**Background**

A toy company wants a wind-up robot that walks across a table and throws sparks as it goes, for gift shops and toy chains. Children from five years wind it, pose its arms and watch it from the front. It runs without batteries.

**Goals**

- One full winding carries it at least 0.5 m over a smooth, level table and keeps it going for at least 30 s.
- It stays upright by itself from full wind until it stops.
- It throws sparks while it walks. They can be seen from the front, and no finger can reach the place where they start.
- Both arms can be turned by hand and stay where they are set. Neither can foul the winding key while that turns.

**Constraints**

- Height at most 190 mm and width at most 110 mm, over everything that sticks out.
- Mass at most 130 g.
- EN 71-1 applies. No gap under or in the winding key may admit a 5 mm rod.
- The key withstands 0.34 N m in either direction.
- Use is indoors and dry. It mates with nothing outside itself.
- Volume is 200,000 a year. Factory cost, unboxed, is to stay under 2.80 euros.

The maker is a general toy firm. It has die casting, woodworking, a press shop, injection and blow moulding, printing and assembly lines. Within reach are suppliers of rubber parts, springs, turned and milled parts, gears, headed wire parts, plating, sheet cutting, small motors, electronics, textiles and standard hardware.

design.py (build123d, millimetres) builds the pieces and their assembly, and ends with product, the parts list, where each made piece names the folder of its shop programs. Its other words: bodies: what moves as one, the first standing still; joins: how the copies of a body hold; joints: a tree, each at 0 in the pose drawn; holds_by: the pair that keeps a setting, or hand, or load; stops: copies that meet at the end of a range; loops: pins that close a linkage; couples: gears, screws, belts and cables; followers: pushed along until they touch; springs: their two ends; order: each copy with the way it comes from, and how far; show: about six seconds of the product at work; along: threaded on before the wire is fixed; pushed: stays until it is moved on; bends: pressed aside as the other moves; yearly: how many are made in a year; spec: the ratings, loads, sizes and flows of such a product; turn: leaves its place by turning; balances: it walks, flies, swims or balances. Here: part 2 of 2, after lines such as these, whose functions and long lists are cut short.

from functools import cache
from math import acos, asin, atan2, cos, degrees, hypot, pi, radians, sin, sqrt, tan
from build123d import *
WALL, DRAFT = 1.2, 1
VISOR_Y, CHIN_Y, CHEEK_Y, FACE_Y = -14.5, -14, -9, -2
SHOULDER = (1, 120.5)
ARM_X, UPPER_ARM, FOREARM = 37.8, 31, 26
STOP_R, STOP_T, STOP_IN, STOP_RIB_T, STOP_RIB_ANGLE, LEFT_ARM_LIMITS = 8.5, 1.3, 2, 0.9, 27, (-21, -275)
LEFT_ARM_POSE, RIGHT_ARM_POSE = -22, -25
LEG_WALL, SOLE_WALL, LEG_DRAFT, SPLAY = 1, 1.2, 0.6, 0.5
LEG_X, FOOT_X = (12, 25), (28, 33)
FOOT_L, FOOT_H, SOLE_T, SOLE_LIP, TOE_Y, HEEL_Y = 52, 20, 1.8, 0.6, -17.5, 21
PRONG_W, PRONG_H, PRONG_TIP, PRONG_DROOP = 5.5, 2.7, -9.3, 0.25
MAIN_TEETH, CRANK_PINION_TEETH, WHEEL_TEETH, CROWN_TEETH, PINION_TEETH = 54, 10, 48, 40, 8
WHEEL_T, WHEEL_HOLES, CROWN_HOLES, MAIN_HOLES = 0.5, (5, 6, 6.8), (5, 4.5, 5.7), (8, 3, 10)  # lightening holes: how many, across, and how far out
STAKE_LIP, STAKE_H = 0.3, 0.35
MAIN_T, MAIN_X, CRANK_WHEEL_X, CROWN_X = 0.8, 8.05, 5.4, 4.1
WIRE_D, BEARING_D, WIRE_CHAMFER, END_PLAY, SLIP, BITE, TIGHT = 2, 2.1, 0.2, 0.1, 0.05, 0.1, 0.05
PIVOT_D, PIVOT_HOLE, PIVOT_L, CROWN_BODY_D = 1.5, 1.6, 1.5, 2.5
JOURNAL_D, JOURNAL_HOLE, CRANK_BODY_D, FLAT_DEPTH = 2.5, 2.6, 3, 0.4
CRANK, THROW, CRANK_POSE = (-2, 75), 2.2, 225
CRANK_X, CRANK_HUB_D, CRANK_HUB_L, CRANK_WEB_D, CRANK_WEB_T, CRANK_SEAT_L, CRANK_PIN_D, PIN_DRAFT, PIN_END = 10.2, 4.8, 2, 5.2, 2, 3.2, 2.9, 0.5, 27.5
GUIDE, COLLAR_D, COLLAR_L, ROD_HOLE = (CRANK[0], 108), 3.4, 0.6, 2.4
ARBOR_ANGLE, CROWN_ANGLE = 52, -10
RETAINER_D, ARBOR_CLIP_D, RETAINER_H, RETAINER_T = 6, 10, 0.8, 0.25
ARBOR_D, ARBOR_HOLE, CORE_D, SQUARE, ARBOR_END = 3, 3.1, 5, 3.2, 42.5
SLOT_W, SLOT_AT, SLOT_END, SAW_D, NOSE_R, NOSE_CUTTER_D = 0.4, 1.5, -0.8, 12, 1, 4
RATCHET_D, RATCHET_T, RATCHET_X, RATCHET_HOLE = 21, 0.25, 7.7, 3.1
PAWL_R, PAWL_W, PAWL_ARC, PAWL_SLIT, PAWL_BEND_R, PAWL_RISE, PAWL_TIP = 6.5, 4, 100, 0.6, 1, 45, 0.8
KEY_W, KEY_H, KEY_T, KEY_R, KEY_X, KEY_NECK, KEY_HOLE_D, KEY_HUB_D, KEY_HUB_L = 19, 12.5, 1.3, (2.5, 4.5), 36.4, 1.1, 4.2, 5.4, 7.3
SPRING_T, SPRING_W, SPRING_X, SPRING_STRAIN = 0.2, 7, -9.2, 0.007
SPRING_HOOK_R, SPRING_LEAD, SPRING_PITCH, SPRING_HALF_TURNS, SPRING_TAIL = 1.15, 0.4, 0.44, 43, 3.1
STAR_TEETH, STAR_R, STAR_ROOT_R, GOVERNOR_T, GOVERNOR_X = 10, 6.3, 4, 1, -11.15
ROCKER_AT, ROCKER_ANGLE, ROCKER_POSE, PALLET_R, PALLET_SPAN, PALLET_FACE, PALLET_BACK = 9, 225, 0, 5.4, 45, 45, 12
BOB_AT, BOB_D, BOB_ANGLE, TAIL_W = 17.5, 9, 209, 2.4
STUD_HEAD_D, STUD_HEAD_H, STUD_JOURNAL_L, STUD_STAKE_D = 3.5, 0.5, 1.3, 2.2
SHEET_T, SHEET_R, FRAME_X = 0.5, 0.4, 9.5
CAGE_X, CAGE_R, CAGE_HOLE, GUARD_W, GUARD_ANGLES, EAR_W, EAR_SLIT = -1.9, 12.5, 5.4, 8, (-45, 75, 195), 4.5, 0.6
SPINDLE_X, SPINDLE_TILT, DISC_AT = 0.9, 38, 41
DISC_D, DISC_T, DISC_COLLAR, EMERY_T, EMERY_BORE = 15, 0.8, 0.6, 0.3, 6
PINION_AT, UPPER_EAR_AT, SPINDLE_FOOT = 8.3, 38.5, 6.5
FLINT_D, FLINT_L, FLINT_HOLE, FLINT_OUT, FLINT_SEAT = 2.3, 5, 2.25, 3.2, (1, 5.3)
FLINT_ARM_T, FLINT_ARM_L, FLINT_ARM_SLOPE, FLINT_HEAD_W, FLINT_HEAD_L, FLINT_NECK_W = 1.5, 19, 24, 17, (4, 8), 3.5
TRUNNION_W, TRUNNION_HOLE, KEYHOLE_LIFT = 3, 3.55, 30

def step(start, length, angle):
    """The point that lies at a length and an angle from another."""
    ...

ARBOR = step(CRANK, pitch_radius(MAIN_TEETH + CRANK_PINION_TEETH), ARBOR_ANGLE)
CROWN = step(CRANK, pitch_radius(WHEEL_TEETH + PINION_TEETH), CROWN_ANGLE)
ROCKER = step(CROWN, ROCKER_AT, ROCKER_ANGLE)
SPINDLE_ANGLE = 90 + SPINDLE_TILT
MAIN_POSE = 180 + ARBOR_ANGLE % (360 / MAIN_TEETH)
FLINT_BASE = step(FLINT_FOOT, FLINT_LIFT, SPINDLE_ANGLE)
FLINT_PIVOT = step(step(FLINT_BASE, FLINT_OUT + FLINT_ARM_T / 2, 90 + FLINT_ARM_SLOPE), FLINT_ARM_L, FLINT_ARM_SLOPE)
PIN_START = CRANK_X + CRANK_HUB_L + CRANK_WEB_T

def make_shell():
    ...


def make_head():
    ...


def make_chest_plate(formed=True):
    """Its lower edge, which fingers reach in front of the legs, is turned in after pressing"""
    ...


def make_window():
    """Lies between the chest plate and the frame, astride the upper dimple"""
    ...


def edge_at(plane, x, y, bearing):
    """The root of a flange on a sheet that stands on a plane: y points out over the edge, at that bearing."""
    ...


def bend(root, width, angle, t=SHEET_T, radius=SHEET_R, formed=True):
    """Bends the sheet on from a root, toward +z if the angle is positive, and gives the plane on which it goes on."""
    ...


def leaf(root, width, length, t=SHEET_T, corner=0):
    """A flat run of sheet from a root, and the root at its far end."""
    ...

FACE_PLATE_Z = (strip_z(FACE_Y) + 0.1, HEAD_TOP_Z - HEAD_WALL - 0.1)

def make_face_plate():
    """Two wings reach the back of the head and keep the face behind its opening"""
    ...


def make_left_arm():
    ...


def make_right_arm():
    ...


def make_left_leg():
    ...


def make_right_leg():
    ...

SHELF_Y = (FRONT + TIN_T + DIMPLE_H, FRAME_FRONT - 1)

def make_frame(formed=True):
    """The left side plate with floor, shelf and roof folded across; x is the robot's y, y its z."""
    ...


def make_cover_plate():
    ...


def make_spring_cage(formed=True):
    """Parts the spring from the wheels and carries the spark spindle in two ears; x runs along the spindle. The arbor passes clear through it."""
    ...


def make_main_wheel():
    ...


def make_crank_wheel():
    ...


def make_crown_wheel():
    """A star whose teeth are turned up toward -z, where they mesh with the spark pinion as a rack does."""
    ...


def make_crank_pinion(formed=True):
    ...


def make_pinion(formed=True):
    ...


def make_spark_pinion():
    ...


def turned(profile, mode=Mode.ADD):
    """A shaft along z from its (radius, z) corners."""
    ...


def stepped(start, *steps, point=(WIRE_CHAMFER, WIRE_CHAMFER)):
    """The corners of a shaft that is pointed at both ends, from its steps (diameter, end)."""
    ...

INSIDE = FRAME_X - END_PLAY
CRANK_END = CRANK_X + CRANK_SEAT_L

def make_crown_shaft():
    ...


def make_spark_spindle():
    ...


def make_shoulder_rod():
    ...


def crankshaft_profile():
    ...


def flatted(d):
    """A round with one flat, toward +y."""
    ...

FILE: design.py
def make_crankshaft():
    """Straight, with a flat on the same side of each end, which sets the two cranks half a turn apart."""
    with BuildPart() as shaft:
        turned(crankshaft_profile())
        with Locations(*[(0, JOURNAL_D / 2 - FLAT_DEPTH, side * (CRANK_X + CRANK_END) / 2) for side in (-1, 1)]):
            Box(JOURNAL_D, JOURNAL_D, CRANK_SEAT_L, align=(Align.CENTER, Align.MIN, Align.CENTER), mode=Mode.SUBTRACT)
    return shaft.part


def make_crank():
    """Pressed on the crankshaft's end to the bottom of its bore, with its throw along x. The hub holds the web clear of the rocking pawl, and the pin's shoulder stops the leg's retainer."""
    web, shoulder = PIN_START - CRANK_X, LEG_X[1] + END_PLAY - CRANK_X
    with BuildPart() as crank:
        with BuildSketch(Plane.XY.offset(CRANK_HUB_L)):
            SlotCenterPoint((THROW / 2, 0), (THROW, 0), CRANK_WEB_D)
        extrude(amount=CRANK_WEB_T, taper=2 * DRAFT)
        with BuildSketch(Plane.XY.offset(CRANK_HUB_L)):
            Circle(CRANK_HUB_D / 2)
        extrude(amount=-CRANK_HUB_L, taper=3 * DRAFT)
        with BuildSketch(Plane.XY.offset(web)):
            with Locations((THROW, 0)):
                Circle(CRANK_PIN_D / 2)
        extrude(amount=shoulder - web, taper=PIN_DRAFT)
        with BuildSketch(Plane.XY.offset(shoulder)):
            with Locations((THROW, 0)):
                Circle(WIRE_D / 2)
        extrude(amount=PIN_END - CRANK_X - shoulder)
        chamfer(crank.edges().group_by(Axis.Z)[-1], WIRE_CHAMFER)
        with BuildSketch():
            flatted(JOURNAL_D - TIGHT)
        extrude(amount=CRANK_SEAT_L, mode=Mode.SUBTRACT)
    return crank.part


def guide_rod_profile():
    """It slides through both side plates, between its collar and a retainer."""
    return stepped(-PIN_END, (WIRE_D, FRAME_X + SHEET_T), (COLLAR_D, FRAME_X + SHEET_T + COLLAR_L), (WIRE_D, PIN_END))


def make_guide_rod():
    with BuildPart() as rod:
        turned(guide_rod_profile())
    return rod.part


def push_on_clip(shaft, d):
    with BuildPart() as clip:
        with BuildSketch(Plane.XZ):
            r = shaft / 2
            Polygon((r, RETAINER_H - RETAINER_T), (r + 1, 0), (d / 2, 0), (d / 2, RETAINER_T), (r + 1, RETAINER_T), (r, RETAINER_H), align=None)
        revolve(axis=Axis.Z)
    return clip.part


def make_retainer():
    return push_on_clip(WIRE_D, RETAINER_D)


def make_arbor_clip():
    """Outside the frame, so that a push on the key moves frame, washer and main wheel along with the ratchet and can't part them."""
    return push_on_clip(ARBOR_D, ARBOR_CLIP_D)


def make_washer():
    with BuildPart() as washer:
        with BuildSketch():
            Circle(7 / 2)  # ISO 7089 M3
            Circle(3.2 / 2, mode=Mode.SUBTRACT)
        extrude(amount=0.5)
    return washer.part


# ---------------------------------------------------------------- winding

ARBOR_START, SLOT_TOP, SQUARE_END = -FRAME_X - 2 * SHEET_T, SPRING_X + SPRING_W + END_PLAY, MAIN_X - END_PLAY / 2
FIRST_COIL_R = CORE_D / 2 + SPRING_T / 2 + SLIP
HOOK_ANGLE = degrees(asin((SLOT_AT - SPRING_HOOK_R) / (FIRST_COIL_R - SPRING_HOOK_R)))
HOOK_X = (FIRST_COIL_R - SPRING_HOOK_R) * cos(radians(HOOK_ANGLE))
SPRING_START = (SLOT_END + 0.2, SLOT_AT)


def arbor_profile():
    """The spring winds on a core of twenty-five times its thickness, whose end bears on the cover plate."""
    return stepped(ARBOR_START, (JOURNAL_D, -INSIDE), (CORE_D, RATCHET_X), (ARBOR_D, ARBOR_END))


def make_arbor():
    with BuildPart() as arbor:
        turned(arbor_profile())
        with BuildSketch(Plane.XY.offset(RATCHET_X)):
            Rectangle(SQUARE, SQUARE)
        extrude(amount=SQUARE_END - RATCHET_X)
        # A slot beside the journal takes the mainspring's inner end, which leaves it over a rounded nose
        floor = SLOT_AT - SLOT_W / 2
        with BuildSketch(Plane.XZ.offset(-floor)):
            with Locations((SLOT_END + SAW_D / 2, (ARBOR_START + SLOT_TOP) / 2)):
                SlotCenterToCenter(SLOT_TOP - ARBOR_START, SAW_D, 90)
        extrude(amount=-SLOT_W, mode=Mode.SUBTRACT)
        with BuildSketch(Plane.XY.offset(SLOT_TOP)) as cutter:
            with Locations((HOOK_X, floor - NOSE_R)):
                Rectangle(NOSE_CUTTER_D / 2, CORE_D, align=(Align.MIN, Align.MIN))
                Circle(NOSE_R, mode=Mode.SUBTRACT)
        extrude(cutter.sketch, ARBOR_START - SLOT_TOP, mode=Mode.SUBTRACT)
        revolve(cutter.sketch, Axis((HOOK_X + NOSE_CUTTER_D / 2, 0, SLOT_TOP), (0, 1, 0)), 180, mode=Mode.SUBTRACT)
    return arbor.part


def make_ratchet_disc():
    """Two springy pawls push the main wheel one way and click over its slots the other. Their tips reach 0.6 into it, and stay short of the frame under full load.
    They are broad, so that they bear a key that is forced the wrong way or slips from the fingers."""
    with BuildPart() as disc:
        with BuildSketch():
            Circle(RATCHET_D / 2)
            Rectangle(RATCHET_HOLE, RATCHET_HOLE, mode=Mode.SUBTRACT)
            for turn in (0, 180):
                for side in (-1, 1):
                    SlotArc(CenterArc((0, 0), PAWL_R + side * (PAWL_W + PAWL_SLIT) / 2, turn, PAWL_ARC), PAWL_SLIT, mode=Mode.SUBTRACT)
            with PolarLocations(PAWL_R, 2):
                Rectangle(PAWL_W + 2 * PAWL_SLIT, PAWL_TIP + 3 * PAWL_SLIT, align=(Align.CENTER, Align.MAX), mode=Mode.SUBTRACT)
        extrude(amount=RATCHET_T)
        for turn in (0, 180):
            tip = bend(edge_at(Plane(Rot(0, 0, turn)), PAWL_R, 0, -90), PAWL_W, PAWL_RISE, RATCHET_T, PAWL_BEND_R)
            leaf(tip, PAWL_W, PAWL_TIP, RATCHET_T)
    return disc.part


def make_key():
    """Two wings on a hub, with y along the arbor. Under the wings and in their holes there is no room for a 5 mm rod (EN 71-1)."""
    with BuildPart() as key:
        with BuildSketch() as wings:
            with Locations((0, KEY_NECK)):
                Rectangle(KEY_W, KEY_H, align=(Align.CENTER, Align.MIN))
            for end, radius in zip((0, -1), KEY_R):
                fillet(wings.vertices().group_by(Axis.Y)[end], radius)
            with Locations((0, KEY_NECK + KEY_H - KEY_R[1])), GridLocations(KEY_W - 2 * KEY_R[1], 0, 2, 1):
                Circle(KEY_HOLE_D / 2, mode=Mode.SUBTRACT)
        extrude(amount=KEY_T / 2, both=True)
        fillet(key.edges().filter_by(Axis.Z, reverse=True), KEY_T / 3)
        with BuildPart(Plane.XZ) as hub:
            Cylinder(KEY_HUB_D / 2, KEY_HUB_L, align=(Align.CENTER, Align.CENTER, Align.MAX))
            fillet(hub.edges().sort_by(Axis.Y)[-1], 1.2)
        with BuildSketch(Plane.XZ):
            Circle((ARBOR_D - BITE) / 2)
        extrude(amount=KEY_X - ARBOR_END, mode=Mode.SUBTRACT)
    return key.part


def spring_path():
    """The strip from the arbor's slot outward: (length, 0) for a straight, (radius, angle) for a bend.
    It is preset, so that wound tight it is strained by SPRING_STRAIN all along. Run down, its outer coils press on the guards; they are drawn as an even spiral"""
    radii = [FIRST_COIL_R, *[FIRST_COIL_R + SPRING_LEAD + k * SPRING_PITCH / 2 for k in range(SPRING_HALF_TURNS)]]
    coils = [((inner + outer) / 2, -180) for inner, outer in zip(radii, radii[1:])]
    coils[-1] = (coils[-1][0], -((HOOK_ANGLE + MAIN_POSE - SPINDLE_ANGLE - GUARD_ANGLES[0]) % 180))
    return [(HOOK_X - SPRING_START[0], 0), (SPRING_HOOK_R, HOOK_ANGLE - 90), *coils, (SPRING_TAIL, 0), (SPRING_HOOK_R, 180), (SPRING_TAIL, 0)]


def make_mainspring():
    with BuildPart() as spring:
        with BuildSketch():
            with BuildLine():
                ends = []
                for side in (-1, 1):
                    first = at = Vector(SPRING_START[0], SPRING_START[1] + side * SPRING_T / 2)
                    heading = Vector(1, 0)
                    for size, angle in spring_path():
                        if angle:
                            run = JernArc(at, heading, size - side * SPRING_T / 2 * (1 if angle > 0 else -1), angle)
                        else:
                            run = Line(at, at + heading * size)
                        at, heading = run @ 1, heading.rotate(Axis.Z, angle)
                    ends.append((first, at))
                for pair in zip(*ends):
                    Line(*pair)
            make_face()
        extrude(amount=SPRING_W)
    return spring.part


# ---------------------------------------------------------------- governor

def make_star_wheel():
    with BuildPart() as star:
        with BuildSketch() as teeth:
            Polygon(*[step((0, 0), r, 360 / STAR_TEETH * (k + half)) for k in range(STAR_TEETH) for r, half in ((STAR_R, 0), (STAR_ROOT_R, 0.5))], align=None)
            fillet(teeth.vertices(), 0.25)
            Circle((PIVOT_D - BITE) / 2, mode=Mode.SUBTRACT)
        extrude(amount=GOVERNOR_T)
    return star.part


def make_rocking_pawl():
    """Its pallets span two and a half teeth of the star wheel, which lies on the y axis. Each tooth throws the bob to and fro, which brakes with the square of the speed."""
    ways = (PALLET_SPAN - 90, -PALLET_SPAN - 90)
    entry, leaving = (step((0, ROCKER_AT), PALLET_R, way) for way in ways)
    with BuildPart() as pawl:
        with BuildSketch() as anchor:
            Polygon(step(entry, 3.2, ways[0] + PALLET_FACE), entry, step(entry, 2.2, ways[0] - PALLET_BACK), (3.6, 2.3), step(leaving, 2.9, ways[1] + PALLET_FACE), leaving,
                    step(leaving, 3, ways[1] - PALLET_BACK), (-6.3, 1), (-2.5, -2.5), (2.5, -2.5), (7, 2.3), align=None)
            fillet(anchor.vertices(), 0.2)
            Rectangle(BOB_AT, TAIL_W, BOB_ANGLE, align=(Align.MIN, Align.CENTER))
            with Locations(step((0, 0), BOB_AT, BOB_ANGLE)):
                Circle(BOB_D / 2)
            Circle(BEARING_D / 2, mode=Mode.SUBTRACT)
        extrude(amount=GOVERNOR_T)
    return pawl.part


def stud_profile(formed):
    """A shoulder rivet, with its shoulder at z = 0."""
    head, journal, spigot, stake = STUD_HEAD_D / 2, WIRE_D / 2, PIVOT_D / 2, STUD_STAKE_D / 2
    end = [(spigot, SHEET_T), (stake, SHEET_T), (stake, SHEET_T + STAKE_H)] if formed else [(spigot, SHEET_T + STAKE_H * (stake / spigot) ** 2)]
    return [(head, -STUD_JOURNAL_L - STUD_HEAD_H), (head, -STUD_JOURNAL_L), (journal, -STUD_JOURNAL_L), (journal, 0), (spigot, 0), *end]


def make_pawl_stud(formed=True):
    with BuildPart() as stud:
        turned(stud_profile(formed))
    return stud.part


# ---------------------------------------------------------------- spark unit

def make_spark_disc():
    with BuildPart() as disc:
        with BuildSketch():
            Circle(DISC_D / 2)
        extrude(amount=DISC_T)
        with BuildSketch():
            Circle((WIRE_D - BITE + DISC_T) / 2)
        extrude(amount=-DISC_COLLAR)
        Cylinder((WIRE_D - BITE) / 2, DISC_D, mode=Mode.SUBTRACT)
    return disc.part


def make_emery_ring():
    with BuildPart() as ring:
        with BuildSketch():
            Circle(DISC_D / 2)
            Circle(EMERY_BORE / 2, mode=Mode.SUBTRACT)
        extrude(amount=EMERY_T)
    return ring.part


def make_flint_arm():
    """A hammer of thick sheet, hung in the side plates by two trunnions. As in other clockwork sparklers its weight alone lays the flint on the disc:
    the emery's grains strike the sparks, and a flint spring of two tenths of a newton would take all the motor's torque."""
    middle, (ahead, behind) = -SPINDLE_X - FLINT_SEAT[0], FLINT_HEAD_L
    with BuildPart() as arm:
        with BuildSketch() as flat:
            with Locations((middle, (behind - ahead) / 2)):
                RectangleRounded(FLINT_HEAD_W, ahead + behind, 2.5)
            with Locations((middle, FLINT_ARM_L)):
                Rectangle(FLINT_NECK_W, FLINT_ARM_L, align=(Align.CENTER, Align.MAX))
                Rectangle(2 * (FRAME_X + 2 * SHEET_T), TRUNNION_W)
            with Locations((middle, FLINT_ARM_L + TRUNNION_W / 2)):
                Rectangle(2 * (FRAME_X - 2 * END_PLAY), TRUNNION_W + 1, align=(Align.CENTER, Align.MAX))
            fillet([v for v in flat.vertices() if abs(abs(v.X - middle) - FLINT_NECK_W / 2) < 0.01], 1)
            Circle(FLINT_HOLE / 2, mode=Mode.SUBTRACT)
        extrude(amount=FLINT_ARM_T)
    return arm.part


def make_flint():
    with BuildPart() as flint:
        Cylinder(FLINT_D / 2, FLINT_L, align=(Align.CENTER, Align.CENTER, Align.MIN))
    return flint.part


# ---------------------------------------------------------------- pose

LEFT_PIN, RIGHT_PIN = step(CRANK, THROW, CRANK_POSE), step(CRANK, -THROW, CRANK_POSE)


def swing(pin):
    """How far a leg leans when its hole is on the crank pin and its slot on the guide rod."""
    return degrees(atan2(pin[0] - GUIDE[0], GUIDE[1] - pin[1]))


LEFT_SWING, RIGHT_SWING = swing(LEFT_PIN), swing(RIGHT_PIN)
HIP_X = (PIN_START + LEG_X[1]) / 2
TIP_DROP = PRONG_DROOP + (HIP_X - PRONG_TIP - 2.5) * tan(radians(SPLAY))
RISE = (CRANK[1] + TIP_DROP) * cos(radians(LEFT_SWING)) - (FOOT_L / 2 - PRONG_W / 3 - CRANK[0]) * sin(radians(LEFT_SWING)) - LEFT_PIN[1]  # the left heel's prong is on the floor
GUIDE_NUT_X = LEG_X[1] + END_PLAY - (GUIDE[1] - CRANK[1] - THROW - RETAINER_D / 2) * tan(radians(SPLAY))


def spot(x, centre):
    return [x, centre[0], centre[1] + RISE]


def crosswise(x, centre=(0, 0), turn=0):
    """Places a piece whose z axis runs from the robot's right to its left."""
    return Pos(*spot(x, centre)) * Plane.YZ.location * Rot(0, 0, turn)


def on_spindle(along, turn=0):
    return Pos(*spot(SPINDLE_X, step(CROWN, along, SPINDLE_ANGLE))) * Rot(SPINDLE_TILT, 0, 0) * Rot(0, 0, turn)


def on_pin(pin, lean, side):
    """The retainer on the guide rod holds the blade in, so that the leg is splayed by what the toy's weight takes back."""
    return Pos(*spot(side * HIP_X, pin)) * Rot(lean, 0, 0) * Rot(0, -side * SPLAY, 0) * Pos(-side * HIP_X, -CRANK[0], -CRANK[1])


if __name__ == "__main__":
    standing, gap, about_turn = Pos(0, 0, RISE), 180 / PINION_TEETH, Rot(0, 180, 0)
    flint_place = Pos(*spot(SPINDLE_X + FLINT_SEAT[0], FLINT_BASE)) * Rot(FLINT_ARM_SLOPE, 0, 0)
    crank, retainer, nut_x = make_crank(), make_retainer(), LEG_X[1] + END_PLAY
    assembly = Compound(children=[
        standing * make_shell(),  # Shell-1
        standing * make_head(),  # Head-1
        Pos(*spot(0, (FACE_Y + 0.05, sum(FACE_PLATE_Z) / 2))) * Rot(-90, 0, 0) * make_face_plate(),  # Face plate-1
        standing * make_chest_plate(),  # Chest plate-1
        Pos(0, SHELF_Y[0], RISE) * Rot(90, 0, 0) * make_window(),  # Window-1
        crosswise(0, SHOULDER) * make_shoulder_rod(),  # Shoulder rod-1
        crosswise(ARM_X, SHOULDER, LEFT_ARM_POSE) * make_left_arm(),  # Left arm-1
        crosswise(-ARM_X, SHOULDER, RIGHT_ARM_POSE) * make_right_arm(),  # Right arm-1
        on_pin(LEFT_PIN, LEFT_SWING, 1) * make_left_leg(),  # Left leg-1
        on_pin(RIGHT_PIN, RIGHT_SWING, -1) * make_right_leg(),  # Right leg-1
        crosswise(FRAME_X) * make_frame(),  # Frame-1
        crosswise(-FRAME_X - SHEET_T) * make_cover_plate(),  # Cover plate-1
        crosswise(CAGE_X, ARBOR, SPINDLE_ANGLE) * make_spring_cage(),  # Spring cage-1
        crosswise(0, ARBOR, MAIN_POSE) * make_arbor(),  # Arbor-1
        crosswise(KEY_X, ARBOR, MAIN_POSE) * Rot(90, 0, 0) * make_key(),  # Key-1
        crosswise(SPRING_X, ARBOR, MAIN_POSE) * make_mainspring(),  # Mainspring-1
        crosswise(RATCHET_X, ARBOR, MAIN_POSE) * make_ratchet_disc(),  # Ratchet disc-1
        crosswise(MAIN_X, ARBOR, MAIN_POSE) * make_main_wheel(),  # Main wheel-1
        crosswise(MAIN_X + MAIN_T + END_PLAY / 2, ARBOR) * make_washer(),  # Washer-1
        crosswise(FRAME_X + SHEET_T + END_PLAY, ARBOR) * make_arbor_clip(),  # Arbor clip-1
        crosswise(0, CRANK, CRANK_POSE) * make_crankshaft(),  # Crankshaft-1
        crosswise(CRANK_X, CRANK, CRANK_POSE) * crank,  # Crank-1
        crosswise(-CRANK_X, CRANK, CRANK_POSE) * about_turn * crank,  # Crank-2
        crosswise(CRANK_WHEEL_X + WHEEL_T, CRANK, ARBOR_ANGLE + 180 / CRANK_PINION_TEETH) * make_crank_pinion(),  # Crank pinion-1
        crosswise(CRANK_WHEEL_X, CRANK, CROWN_ANGLE) * make_crank_wheel(),  # Crank wheel-1
        crosswise(0, CROWN) * make_crown_shaft(),  # Crown shaft-1
        crosswise(CROWN_X + WHEEL_T, CROWN, CROWN_ANGLE + gap) * make_pinion(),  # Pinion-1
        crosswise(CROWN_X, CROWN, SPINDLE_ANGLE) * make_crown_wheel(),  # Crown wheel-1
        crosswise(GOVERNOR_X, CROWN, ROCKER_ANGLE + 90) * make_star_wheel(),  # Star wheel-1
        crosswise(GOVERNOR_X, ROCKER, ROCKER_ANGLE + 90 + ROCKER_POSE) * make_rocking_pawl(),  # Rocking pawl-1
        crosswise(-FRAME_X - SHEET_T, ROCKER) * make_pawl_stud(),  # Pawl stud-1
        on_spindle(0) * make_spark_spindle(),  # Spark spindle-1
        on_spindle(PINION_AT, gap) * make_spark_pinion(),  # Spark pinion-1
        on_spindle(DISC_AT - EMERY_T - DISC_T) * make_spark_disc(),  # Spark disc-1
        on_spindle(DISC_AT - EMERY_T) * make_emery_ring(),  # Emery ring-1
        flint_place * Pos(0, 0, FLINT_OUT) * make_flint_arm(),  # Flint arm-1
        flint_place * make_flint(),  # Flint-1
        crosswise(0, GUIDE) * make_guide_rod(),  # Guide rod-1
        *[crosswise(x, centre) * retainer for x, centre in ((nut_x, LEFT_PIN), (GUIDE_NUT_X, GUIDE))],  # Retainer
        *[crosswise(-x, centre) * about_turn * retainer for x, centre in ((nut_x, RIGHT_PIN), (GUIDE_NUT_X, GUIDE), (FRAME_X + SHEET_T, GUIDE))],  # Retainer
    ])

X = [1, 0, 0]
LEFT, RIGHT, AHEAD, BEHIND, ABOVE, BELOW = X, [-1, 0, 0], [0, -1, 0], [0, 1, 0], [0, 0, 1], [0, 0, -1]
SPINDLE_WAY = [0, *step((0, 0), 1, SPINDLE_ANGLE)]
KEYHOLE_WAY = [0, *step((0, 0), 1, FLINT_ARM_SLOPE - KEYHOLE_LIFT)]
LEFT_ARM_RANGE = [LEFT_ARM_POSE - limit for limit in LEFT_ARM_LIMITS]
RED, ORANGE = "#e0281e plastic", "#ff9a0a plastic"


def made(name, material, finish, **more):
    return {name: {"folder": name.lower().replace(" ", "_"), "material": material, "finish": finish, **more}}


product = {
    "name": "Clockwork sparking walking toy robot",
    "yearly": 200000,
    "pieces": {
        **made("Shell", "HIPS", RED),
        **made("Head", "HIPS", RED),
        **made("Face plate", "steel DC01", "tin"),
        **made("Chest plate", "steel DC01", "tin", set=True),  # its edge is turned in before fitting, not after
        **made("Window", "PET", "#8c0a1e clear"),
        **made("Left arm", "PP", ORANGE),
        **made("Right arm", "PP", ORANGE),
        **made("Left leg", "PP", ORANGE),
        **made("Right leg", "PP", ORANGE),
        **made("Frame", "steel DC01", "tin", set=True),
        **made("Cover plate", "steel DC01", "tin"),
        **made("Spring cage", "steel DC01", "tin", set=True),
        **made("Arbor", "cold-heading steel C10C", "nickel"),
        **made("Key", "zinc", "nickel"),
        **made("Mainspring", "spring steel", "blackened steel", flexible=True),
        **made("Ratchet disc", "spring steel", "blackened steel", flexible=True),
        **made("Main wheel", "steel DC01", "steel"),
        **made("Crank wheel", "brass C260", "brass"),
        **made("Crown wheel", "brass C260", "brass"),
        **made("Crank pinion", "brass C260", "brass", set=True),
        **made("Pinion", "brass C260", "brass", set=True),
        **made("Spark pinion", "brass C360", "brass"),
        **made("Crankshaft", "bolt steel 23MnB4", "steel"),
        **made("Crank", "zinc", "zinc"),
        **made("Crown shaft", "cold-heading steel C10C", "steel"),
        **made("Star wheel", "brass C260", "brass"),
        **made("Rocking pawl", "steel DC01", "steel"),
        **made("Pawl stud", "cold-heading steel C10C", "steel", set=True),
        **made("Spark spindle", "cold-heading steel C10C", "steel"),
        **made("Spark disc", "steel DC01", "steel"),
        **made("Flint arm", "steel DC01", "tin"),
        **made("Guide rod", "cold-heading steel C10C", "zinc steel"),
        **made("Shoulder rod", "cold-heading steel C10C", "zinc steel"),
        "Emery ring": {"bought": "self-adhesive emery disc 15 x 6, grit 120", "material": "card", "finish": "dark grey paint", "grams": 0.05},
        "Flint": {"bought": "lighter flint 2.3 x 5, ferrocerium", "finish": "red paint", "grams": 0.14},
        "Washer": {"bought": "ISO7089 M3"},
        "Arbor clip": {"bought": "push-on retaining clip for 3 mm shaft, CSTW-3, 10 x 0.25", "material": "spring steel", "finish": "blackened steel", "grams": 0.14},
        "Retainer": {"bought": "push-on retaining clip for 2 mm shaft, CSTW-2, 6 x 0.25", "material": "spring steel", "finish": "blackened steel", "grams": 0.05},
    },
    "bodies": {
        "torso": ["Shell-1"],
        "arbor": ["Arbor-1", "Key-1", "Ratchet disc-1", "Washer-1", "Arbor clip-1"],
        "main wheel": ["Main wheel-1"],
        "crank": ["Crankshaft-1", "Crank-1", "Crank-2", "Crank pinion-1", "Crank wheel-1", "Retainer-1", "Retainer-3"],
        "crown": ["Crown shaft-1", "Pinion-1", "Crown wheel-1", "Star wheel-1"],
        "rocking pawl": ["Rocking pawl-1"],
        "spark disc": ["Spark spindle-1", "Spark pinion-1", "Spark disc-1", "Emery ring-1"],
        "flint arm": ["Flint arm-1", "Flint-1"],
        "left leg": ["Left leg-1"],
        "right leg": ["Right leg-1"],
        "left arm": ["Left arm-1"],
        "right arm": ["Right arm-1"],
    },
    "joins": [
        ["Frame-1", "Cover plate-1", "stake"], ["Spring cage-1", "Cover plate-1", "stake"], ["Frame-1", "Chest plate-1", "stake"], ["Frame-1", "Shell-1", "stake"],
        ["Shoulder rod-1", "Shell-1", "press"], ["Crank-1", "Crankshaft-1", "press"], ["Crank-2", "Crankshaft-1", "press"],
        ["Key-1", "Arbor-1", "press"], ["Ratchet disc-1", "Arbor-1", "press"], ["Star wheel-1", "Crown shaft-1", "press"], ["Pawl stud-1", "Cover plate-1", "stake"],
        ["Crank pinion-1", "Crank wheel-1", "stake"], ["Crank pinion-1", "Crankshaft-1", "press"],
        ["Pinion-1", "Crown wheel-1", "stake"], ["Pinion-1", "Crown shaft-1", "press"],
        ["Spark pinion-1", "Spark spindle-1", "press"], ["Spark disc-1", "Spark spindle-1", "press"], ["Emery ring-1", "Spark disc-1", "glue"],
        ["Flint-1", "Flint arm-1", "press"],
        ["Arbor clip-1", "Arbor-1", "clamp"], ["Retainer-1", "Crank-1", "clamp"], ["Retainer-3", "Crank-2", "clamp"],
        ["Retainer-2", "Guide rod-1", "clamp"], ["Retainer-4", "Guide rod-1", "clamp"], ["Retainer-5", "Guide rod-1", "clamp"],
    ],
    # The shafts run in plain oiled holes of the side plates and of the cage's ears. The head is pinned by the shoulder rod; face plate and window are trapped
    "joints": [
        {"name": "main wheel", "type": "hinge", "on": "torso", "moves": "main wheel", "at": spot(MAIN_X, ARBOR), "axis": X},
        # The ratchet lets the key turn one way only, until the spring is tight, six turns from where the walk ends
        {"name": "key", "type": "hinge", "on": "main wheel", "moves": "arbor", "at": spot(MAIN_X, ARBOR), "axis": X, "holds_by": ["Ratchet disc-1", "Main wheel-1"]},
        {"name": "crank", "type": "hinge", "on": "torso", "moves": "crank", "at": spot(0, CRANK), "axis": X},
        {"name": "crown", "type": "hinge", "on": "torso", "moves": "crown", "at": spot(0, CROWN), "axis": X},
        # The star wheel forces this swing; at speed the pawl flies up to 13 degrees from the middle
        {"name": "governor", "type": "hinge", "on": "torso", "moves": "rocking pawl", "at": spot(GOVERNOR_X + GOVERNOR_T / 2, ROCKER), "axis": X, "range": [-4, 4]},
        {"name": "spark", "type": "hinge", "on": "torso", "moves": "spark disc", "at": spot(SPINDLE_X, step(CROWN, PINION_AT, SPINDLE_ANGLE)), "axis": SPINDLE_WAY},
        # With a new flint, on which it weighs 0.02 N; as the flint wears, the arm sinks up to seven degrees lower
        {"name": "flint", "type": "hinge", "on": "torso", "moves": "flint arm", "at": spot(0, FLINT_PIVOT), "axis": RIGHT, "range": [0, 15]},
        {"name": "left hip", "type": "hinge", "on": "crank", "moves": "left leg", "at": spot(LEG_X[1] - 5, LEFT_PIN), "axis": X},
        {"name": "right hip", "type": "hinge", "on": "crank", "moves": "right leg", "at": spot(5 - LEG_X[1], RIGHT_PIN), "axis": X},
        {"name": "left shoulder", "type": "hinge", "on": "torso", "moves": "left arm", "at": spot(ARM_X, SHOULDER), "axis": RIGHT, "range": LEFT_ARM_RANGE, "holds_by": ["Left arm-1", "Shoulder rod-1"]},
        {"name": "right shoulder", "type": "hinge", "on": "torso", "moves": "right arm", "at": spot(-ARM_X, SHOULDER), "axis": RIGHT, "holds_by": ["Right arm-1", "Shoulder rod-1"]},
    ],
    "stops": [{"joint": "left shoulder", "at": end, "between": ["Left arm-1", "Shell-1"]} for end in LEFT_ARM_RANGE],
    "loops": [
        {"type": "slot", "between": ["left leg", "torso"], "at": spot(LEG_X[1] - 1, GUIDE), "axis": X, "along": [0, *step((0, 0), 1, 90 + LEFT_SWING)]},
        {"type": "slot", "between": ["right leg", "torso"], "at": spot(1 - LEG_X[1], GUIDE), "axis": X, "along": [0, *step((0, 0), 1, 90 + RIGHT_SWING)]},
    ],
    # Wound tight, the spring gives 67 N mm at 1440 MPa, and 6 N mm less with each turn. Main wheel, crank, crown wheel and spark disc turn as 1 : 5.4 : 32.4 : 162
    # The governor holds the crank to about 46 rpm at full wind and 37 at mid-run; a crank turn is 23 mm of walk, and a winding 31 of them
    # Power flows from the main wheel to the crown wheel; the first two couples are listed from the governor's end
    "couples": [
        {"follows": "crank", "drive": "crown", "ratio": -PINION_TEETH / WHEEL_TEETH, "between": ["Crank wheel-1", "Pinion-1"]},
        {"follows": "main wheel", "drive": "crank", "ratio": -CRANK_PINION_TEETH / MAIN_TEETH, "between": ["Main wheel-1", "Crank pinion-1"]},
        {"follows": "spark", "drive": "crown", "ratio": -CROWN_TEETH / PINION_TEETH, "between": ["Spark pinion-1", "Crown wheel-1"]},
    ],
    "bends": [["Ratchet disc-1", "Main wheel-1"]],
    "followers": [{"joint": "flint", "between": ["Flint-1", "Emery ring-1"], "toward": -1}, {"joint": "governor", "between": ["Rocking pawl-1", "Star wheel-1"], "pushed": True}],
    "springs": [{"copy": "Mainspring-1", "from": ["torso", spot(SPRING_X + SPRING_W / 2, step(ARBOR, CAGE_R + 1, SPINDLE_ANGLE + GUARD_ANGLES[0] - 10))], "to": ["arbor", spot(SPRING_X + SPRING_W / 2, ARBOR)]}],
    # The motor is built on the cover plate, which lies in a nest that holds the shafts upright. The frame then finds arbor, crankshaft, crown shaft and its lugs one after another
    "order": [
        {"put": ["Cover plate-1"]},
        {"put": ["Rocking pawl-1"], "from": RIGHT, "travel": 5},
        {"put": ["Pawl stud-1"], "from": RIGHT, "travel": 5},
        {"group": "cage", "steps": [
            {"put": ["Spring cage-1"]},
            {"put": ["Spark pinion-1"], "from": LEFT, "travel": 10},
            {"put": ["Spark spindle-1"], "from": SPINDLE_WAY, "travel": 40},
            {"put": ["Spark disc-1"], "from": SPINDLE_WAY, "travel": 5},
            {"put": ["Emery ring-1"], "from": SPINDLE_WAY, "travel": 5},
            {"put": ["Arbor-1"], "from": LEFT, "travel": 25},
            {"put": ["Mainspring-1"], "from": RIGHT, "travel": 15}]},  # drawn run down
        {"put": ["@cage"], "from": LEFT, "travel": 10},
        {"group": "crown", "steps": [
            {"put": ["Pinion-1"]},
            {"put": ["Crown wheel-1"], "from": RIGHT, "travel": 5},
            {"put": ["Crown shaft-1"], "from": RIGHT, "travel": 10}]},
        {"put": ["@crown"], "from": LEFT, "travel": 25},

        {"group": "crank", "steps": [
            {"put": ["Crank pinion-1"]},
            {"put": ["Crank wheel-1"], "from": RIGHT, "travel": 5},
            {"put": ["Crankshaft-1"], "from": RIGHT, "travel": 15}]},
        {"put": ["@crank"], "from": LEFT, "travel": 30},
        {"put": ["Ratchet disc-1"], "from": LEFT, "travel": 40},
        {"put": ["Main wheel-1"], "from": LEFT, "travel": 40},
        {"put": ["Washer-1"], "from": LEFT, "travel": 40},
        {"put": ["Frame-1"], "from": LEFT, "travel": 60},
        {"put": ["Arbor clip-1"], "from": LEFT, "travel": 40},
        {"put": ["Star wheel-1"], "from": RIGHT, "travel": 10},
        {"put": ["Crank-1"], "from": LEFT, "travel": 10},
        {"put": ["Crank-2"], "from": RIGHT, "travel": 10},
        {"group": "flint", "steps": [
            {"put": ["Flint arm-1"]},
            {"put": ["Flint-1"], "from": [0, *step((0, 0), 1, 90 + FLINT_ARM_SLOPE)], "travel": 6}]},
        {"put": ["@flint"], "from": KEYHOLE_WAY, "travel": 40, "turn": {"at": spot(0, FLINT_PIVOT), "axis": RIGHT, "angle": KEYHOLE_LIFT}},
        {"put": ["Guide rod-1"], "from": LEFT, "travel": 60},
        {"put": ["Retainer-5"], "from": RIGHT, "travel": 20},
        {"put": ["Left leg-1"], "from": LEFT, "travel": 65},
        {"put": ["Right leg-1"], "from": RIGHT, "travel": 40},
        {"put": ["Retainer-1", "Retainer-2"], "from": LEFT, "travel": 30},
        {"put": ["Retainer-3", "Retainer-4"], "from": RIGHT, "travel": 10},
        {"put": ["Key-1"], "from": LEFT, "travel": 10},
        {"put": ["Window-1"], "from": AHEAD, "travel": 15},
        {"put": ["Chest plate-1"], "from": AHEAD, "travel": 35},
        {"group": "head", "steps": [
            {"put": ["Head-1"]},
            {"put": ["Face plate-1"], "from": BELOW, "travel": 40}]},
        {"put": ["@head"], "from": ABOVE, "travel": 25},
        {"put": ["Shell-1"], "from": BEHIND, "travel": 60},
        {"put": ["Shoulder rod-1"], "from": RIGHT, "travel": 100},
        # Each arm is pressed to the bottom of its bore against the rod's other end
        {"put": ["Left arm-1"], "from": LEFT, "travel": 20},
        {"put": ["Right arm-1"], "from": RIGHT, "travel": 15},
    ],
    "show": [
        {"move": {"left shoulder": 60, "right shoulder": 60}, "seconds": 1},
        {"move": {"key": 720}, "seconds": 1.5},
        {"move": {"crown": -10800}, "seconds": 4, "steady": True},
    ],
    "balances": True,
    "spec": {"grams": 100, "use": "toy"},
}
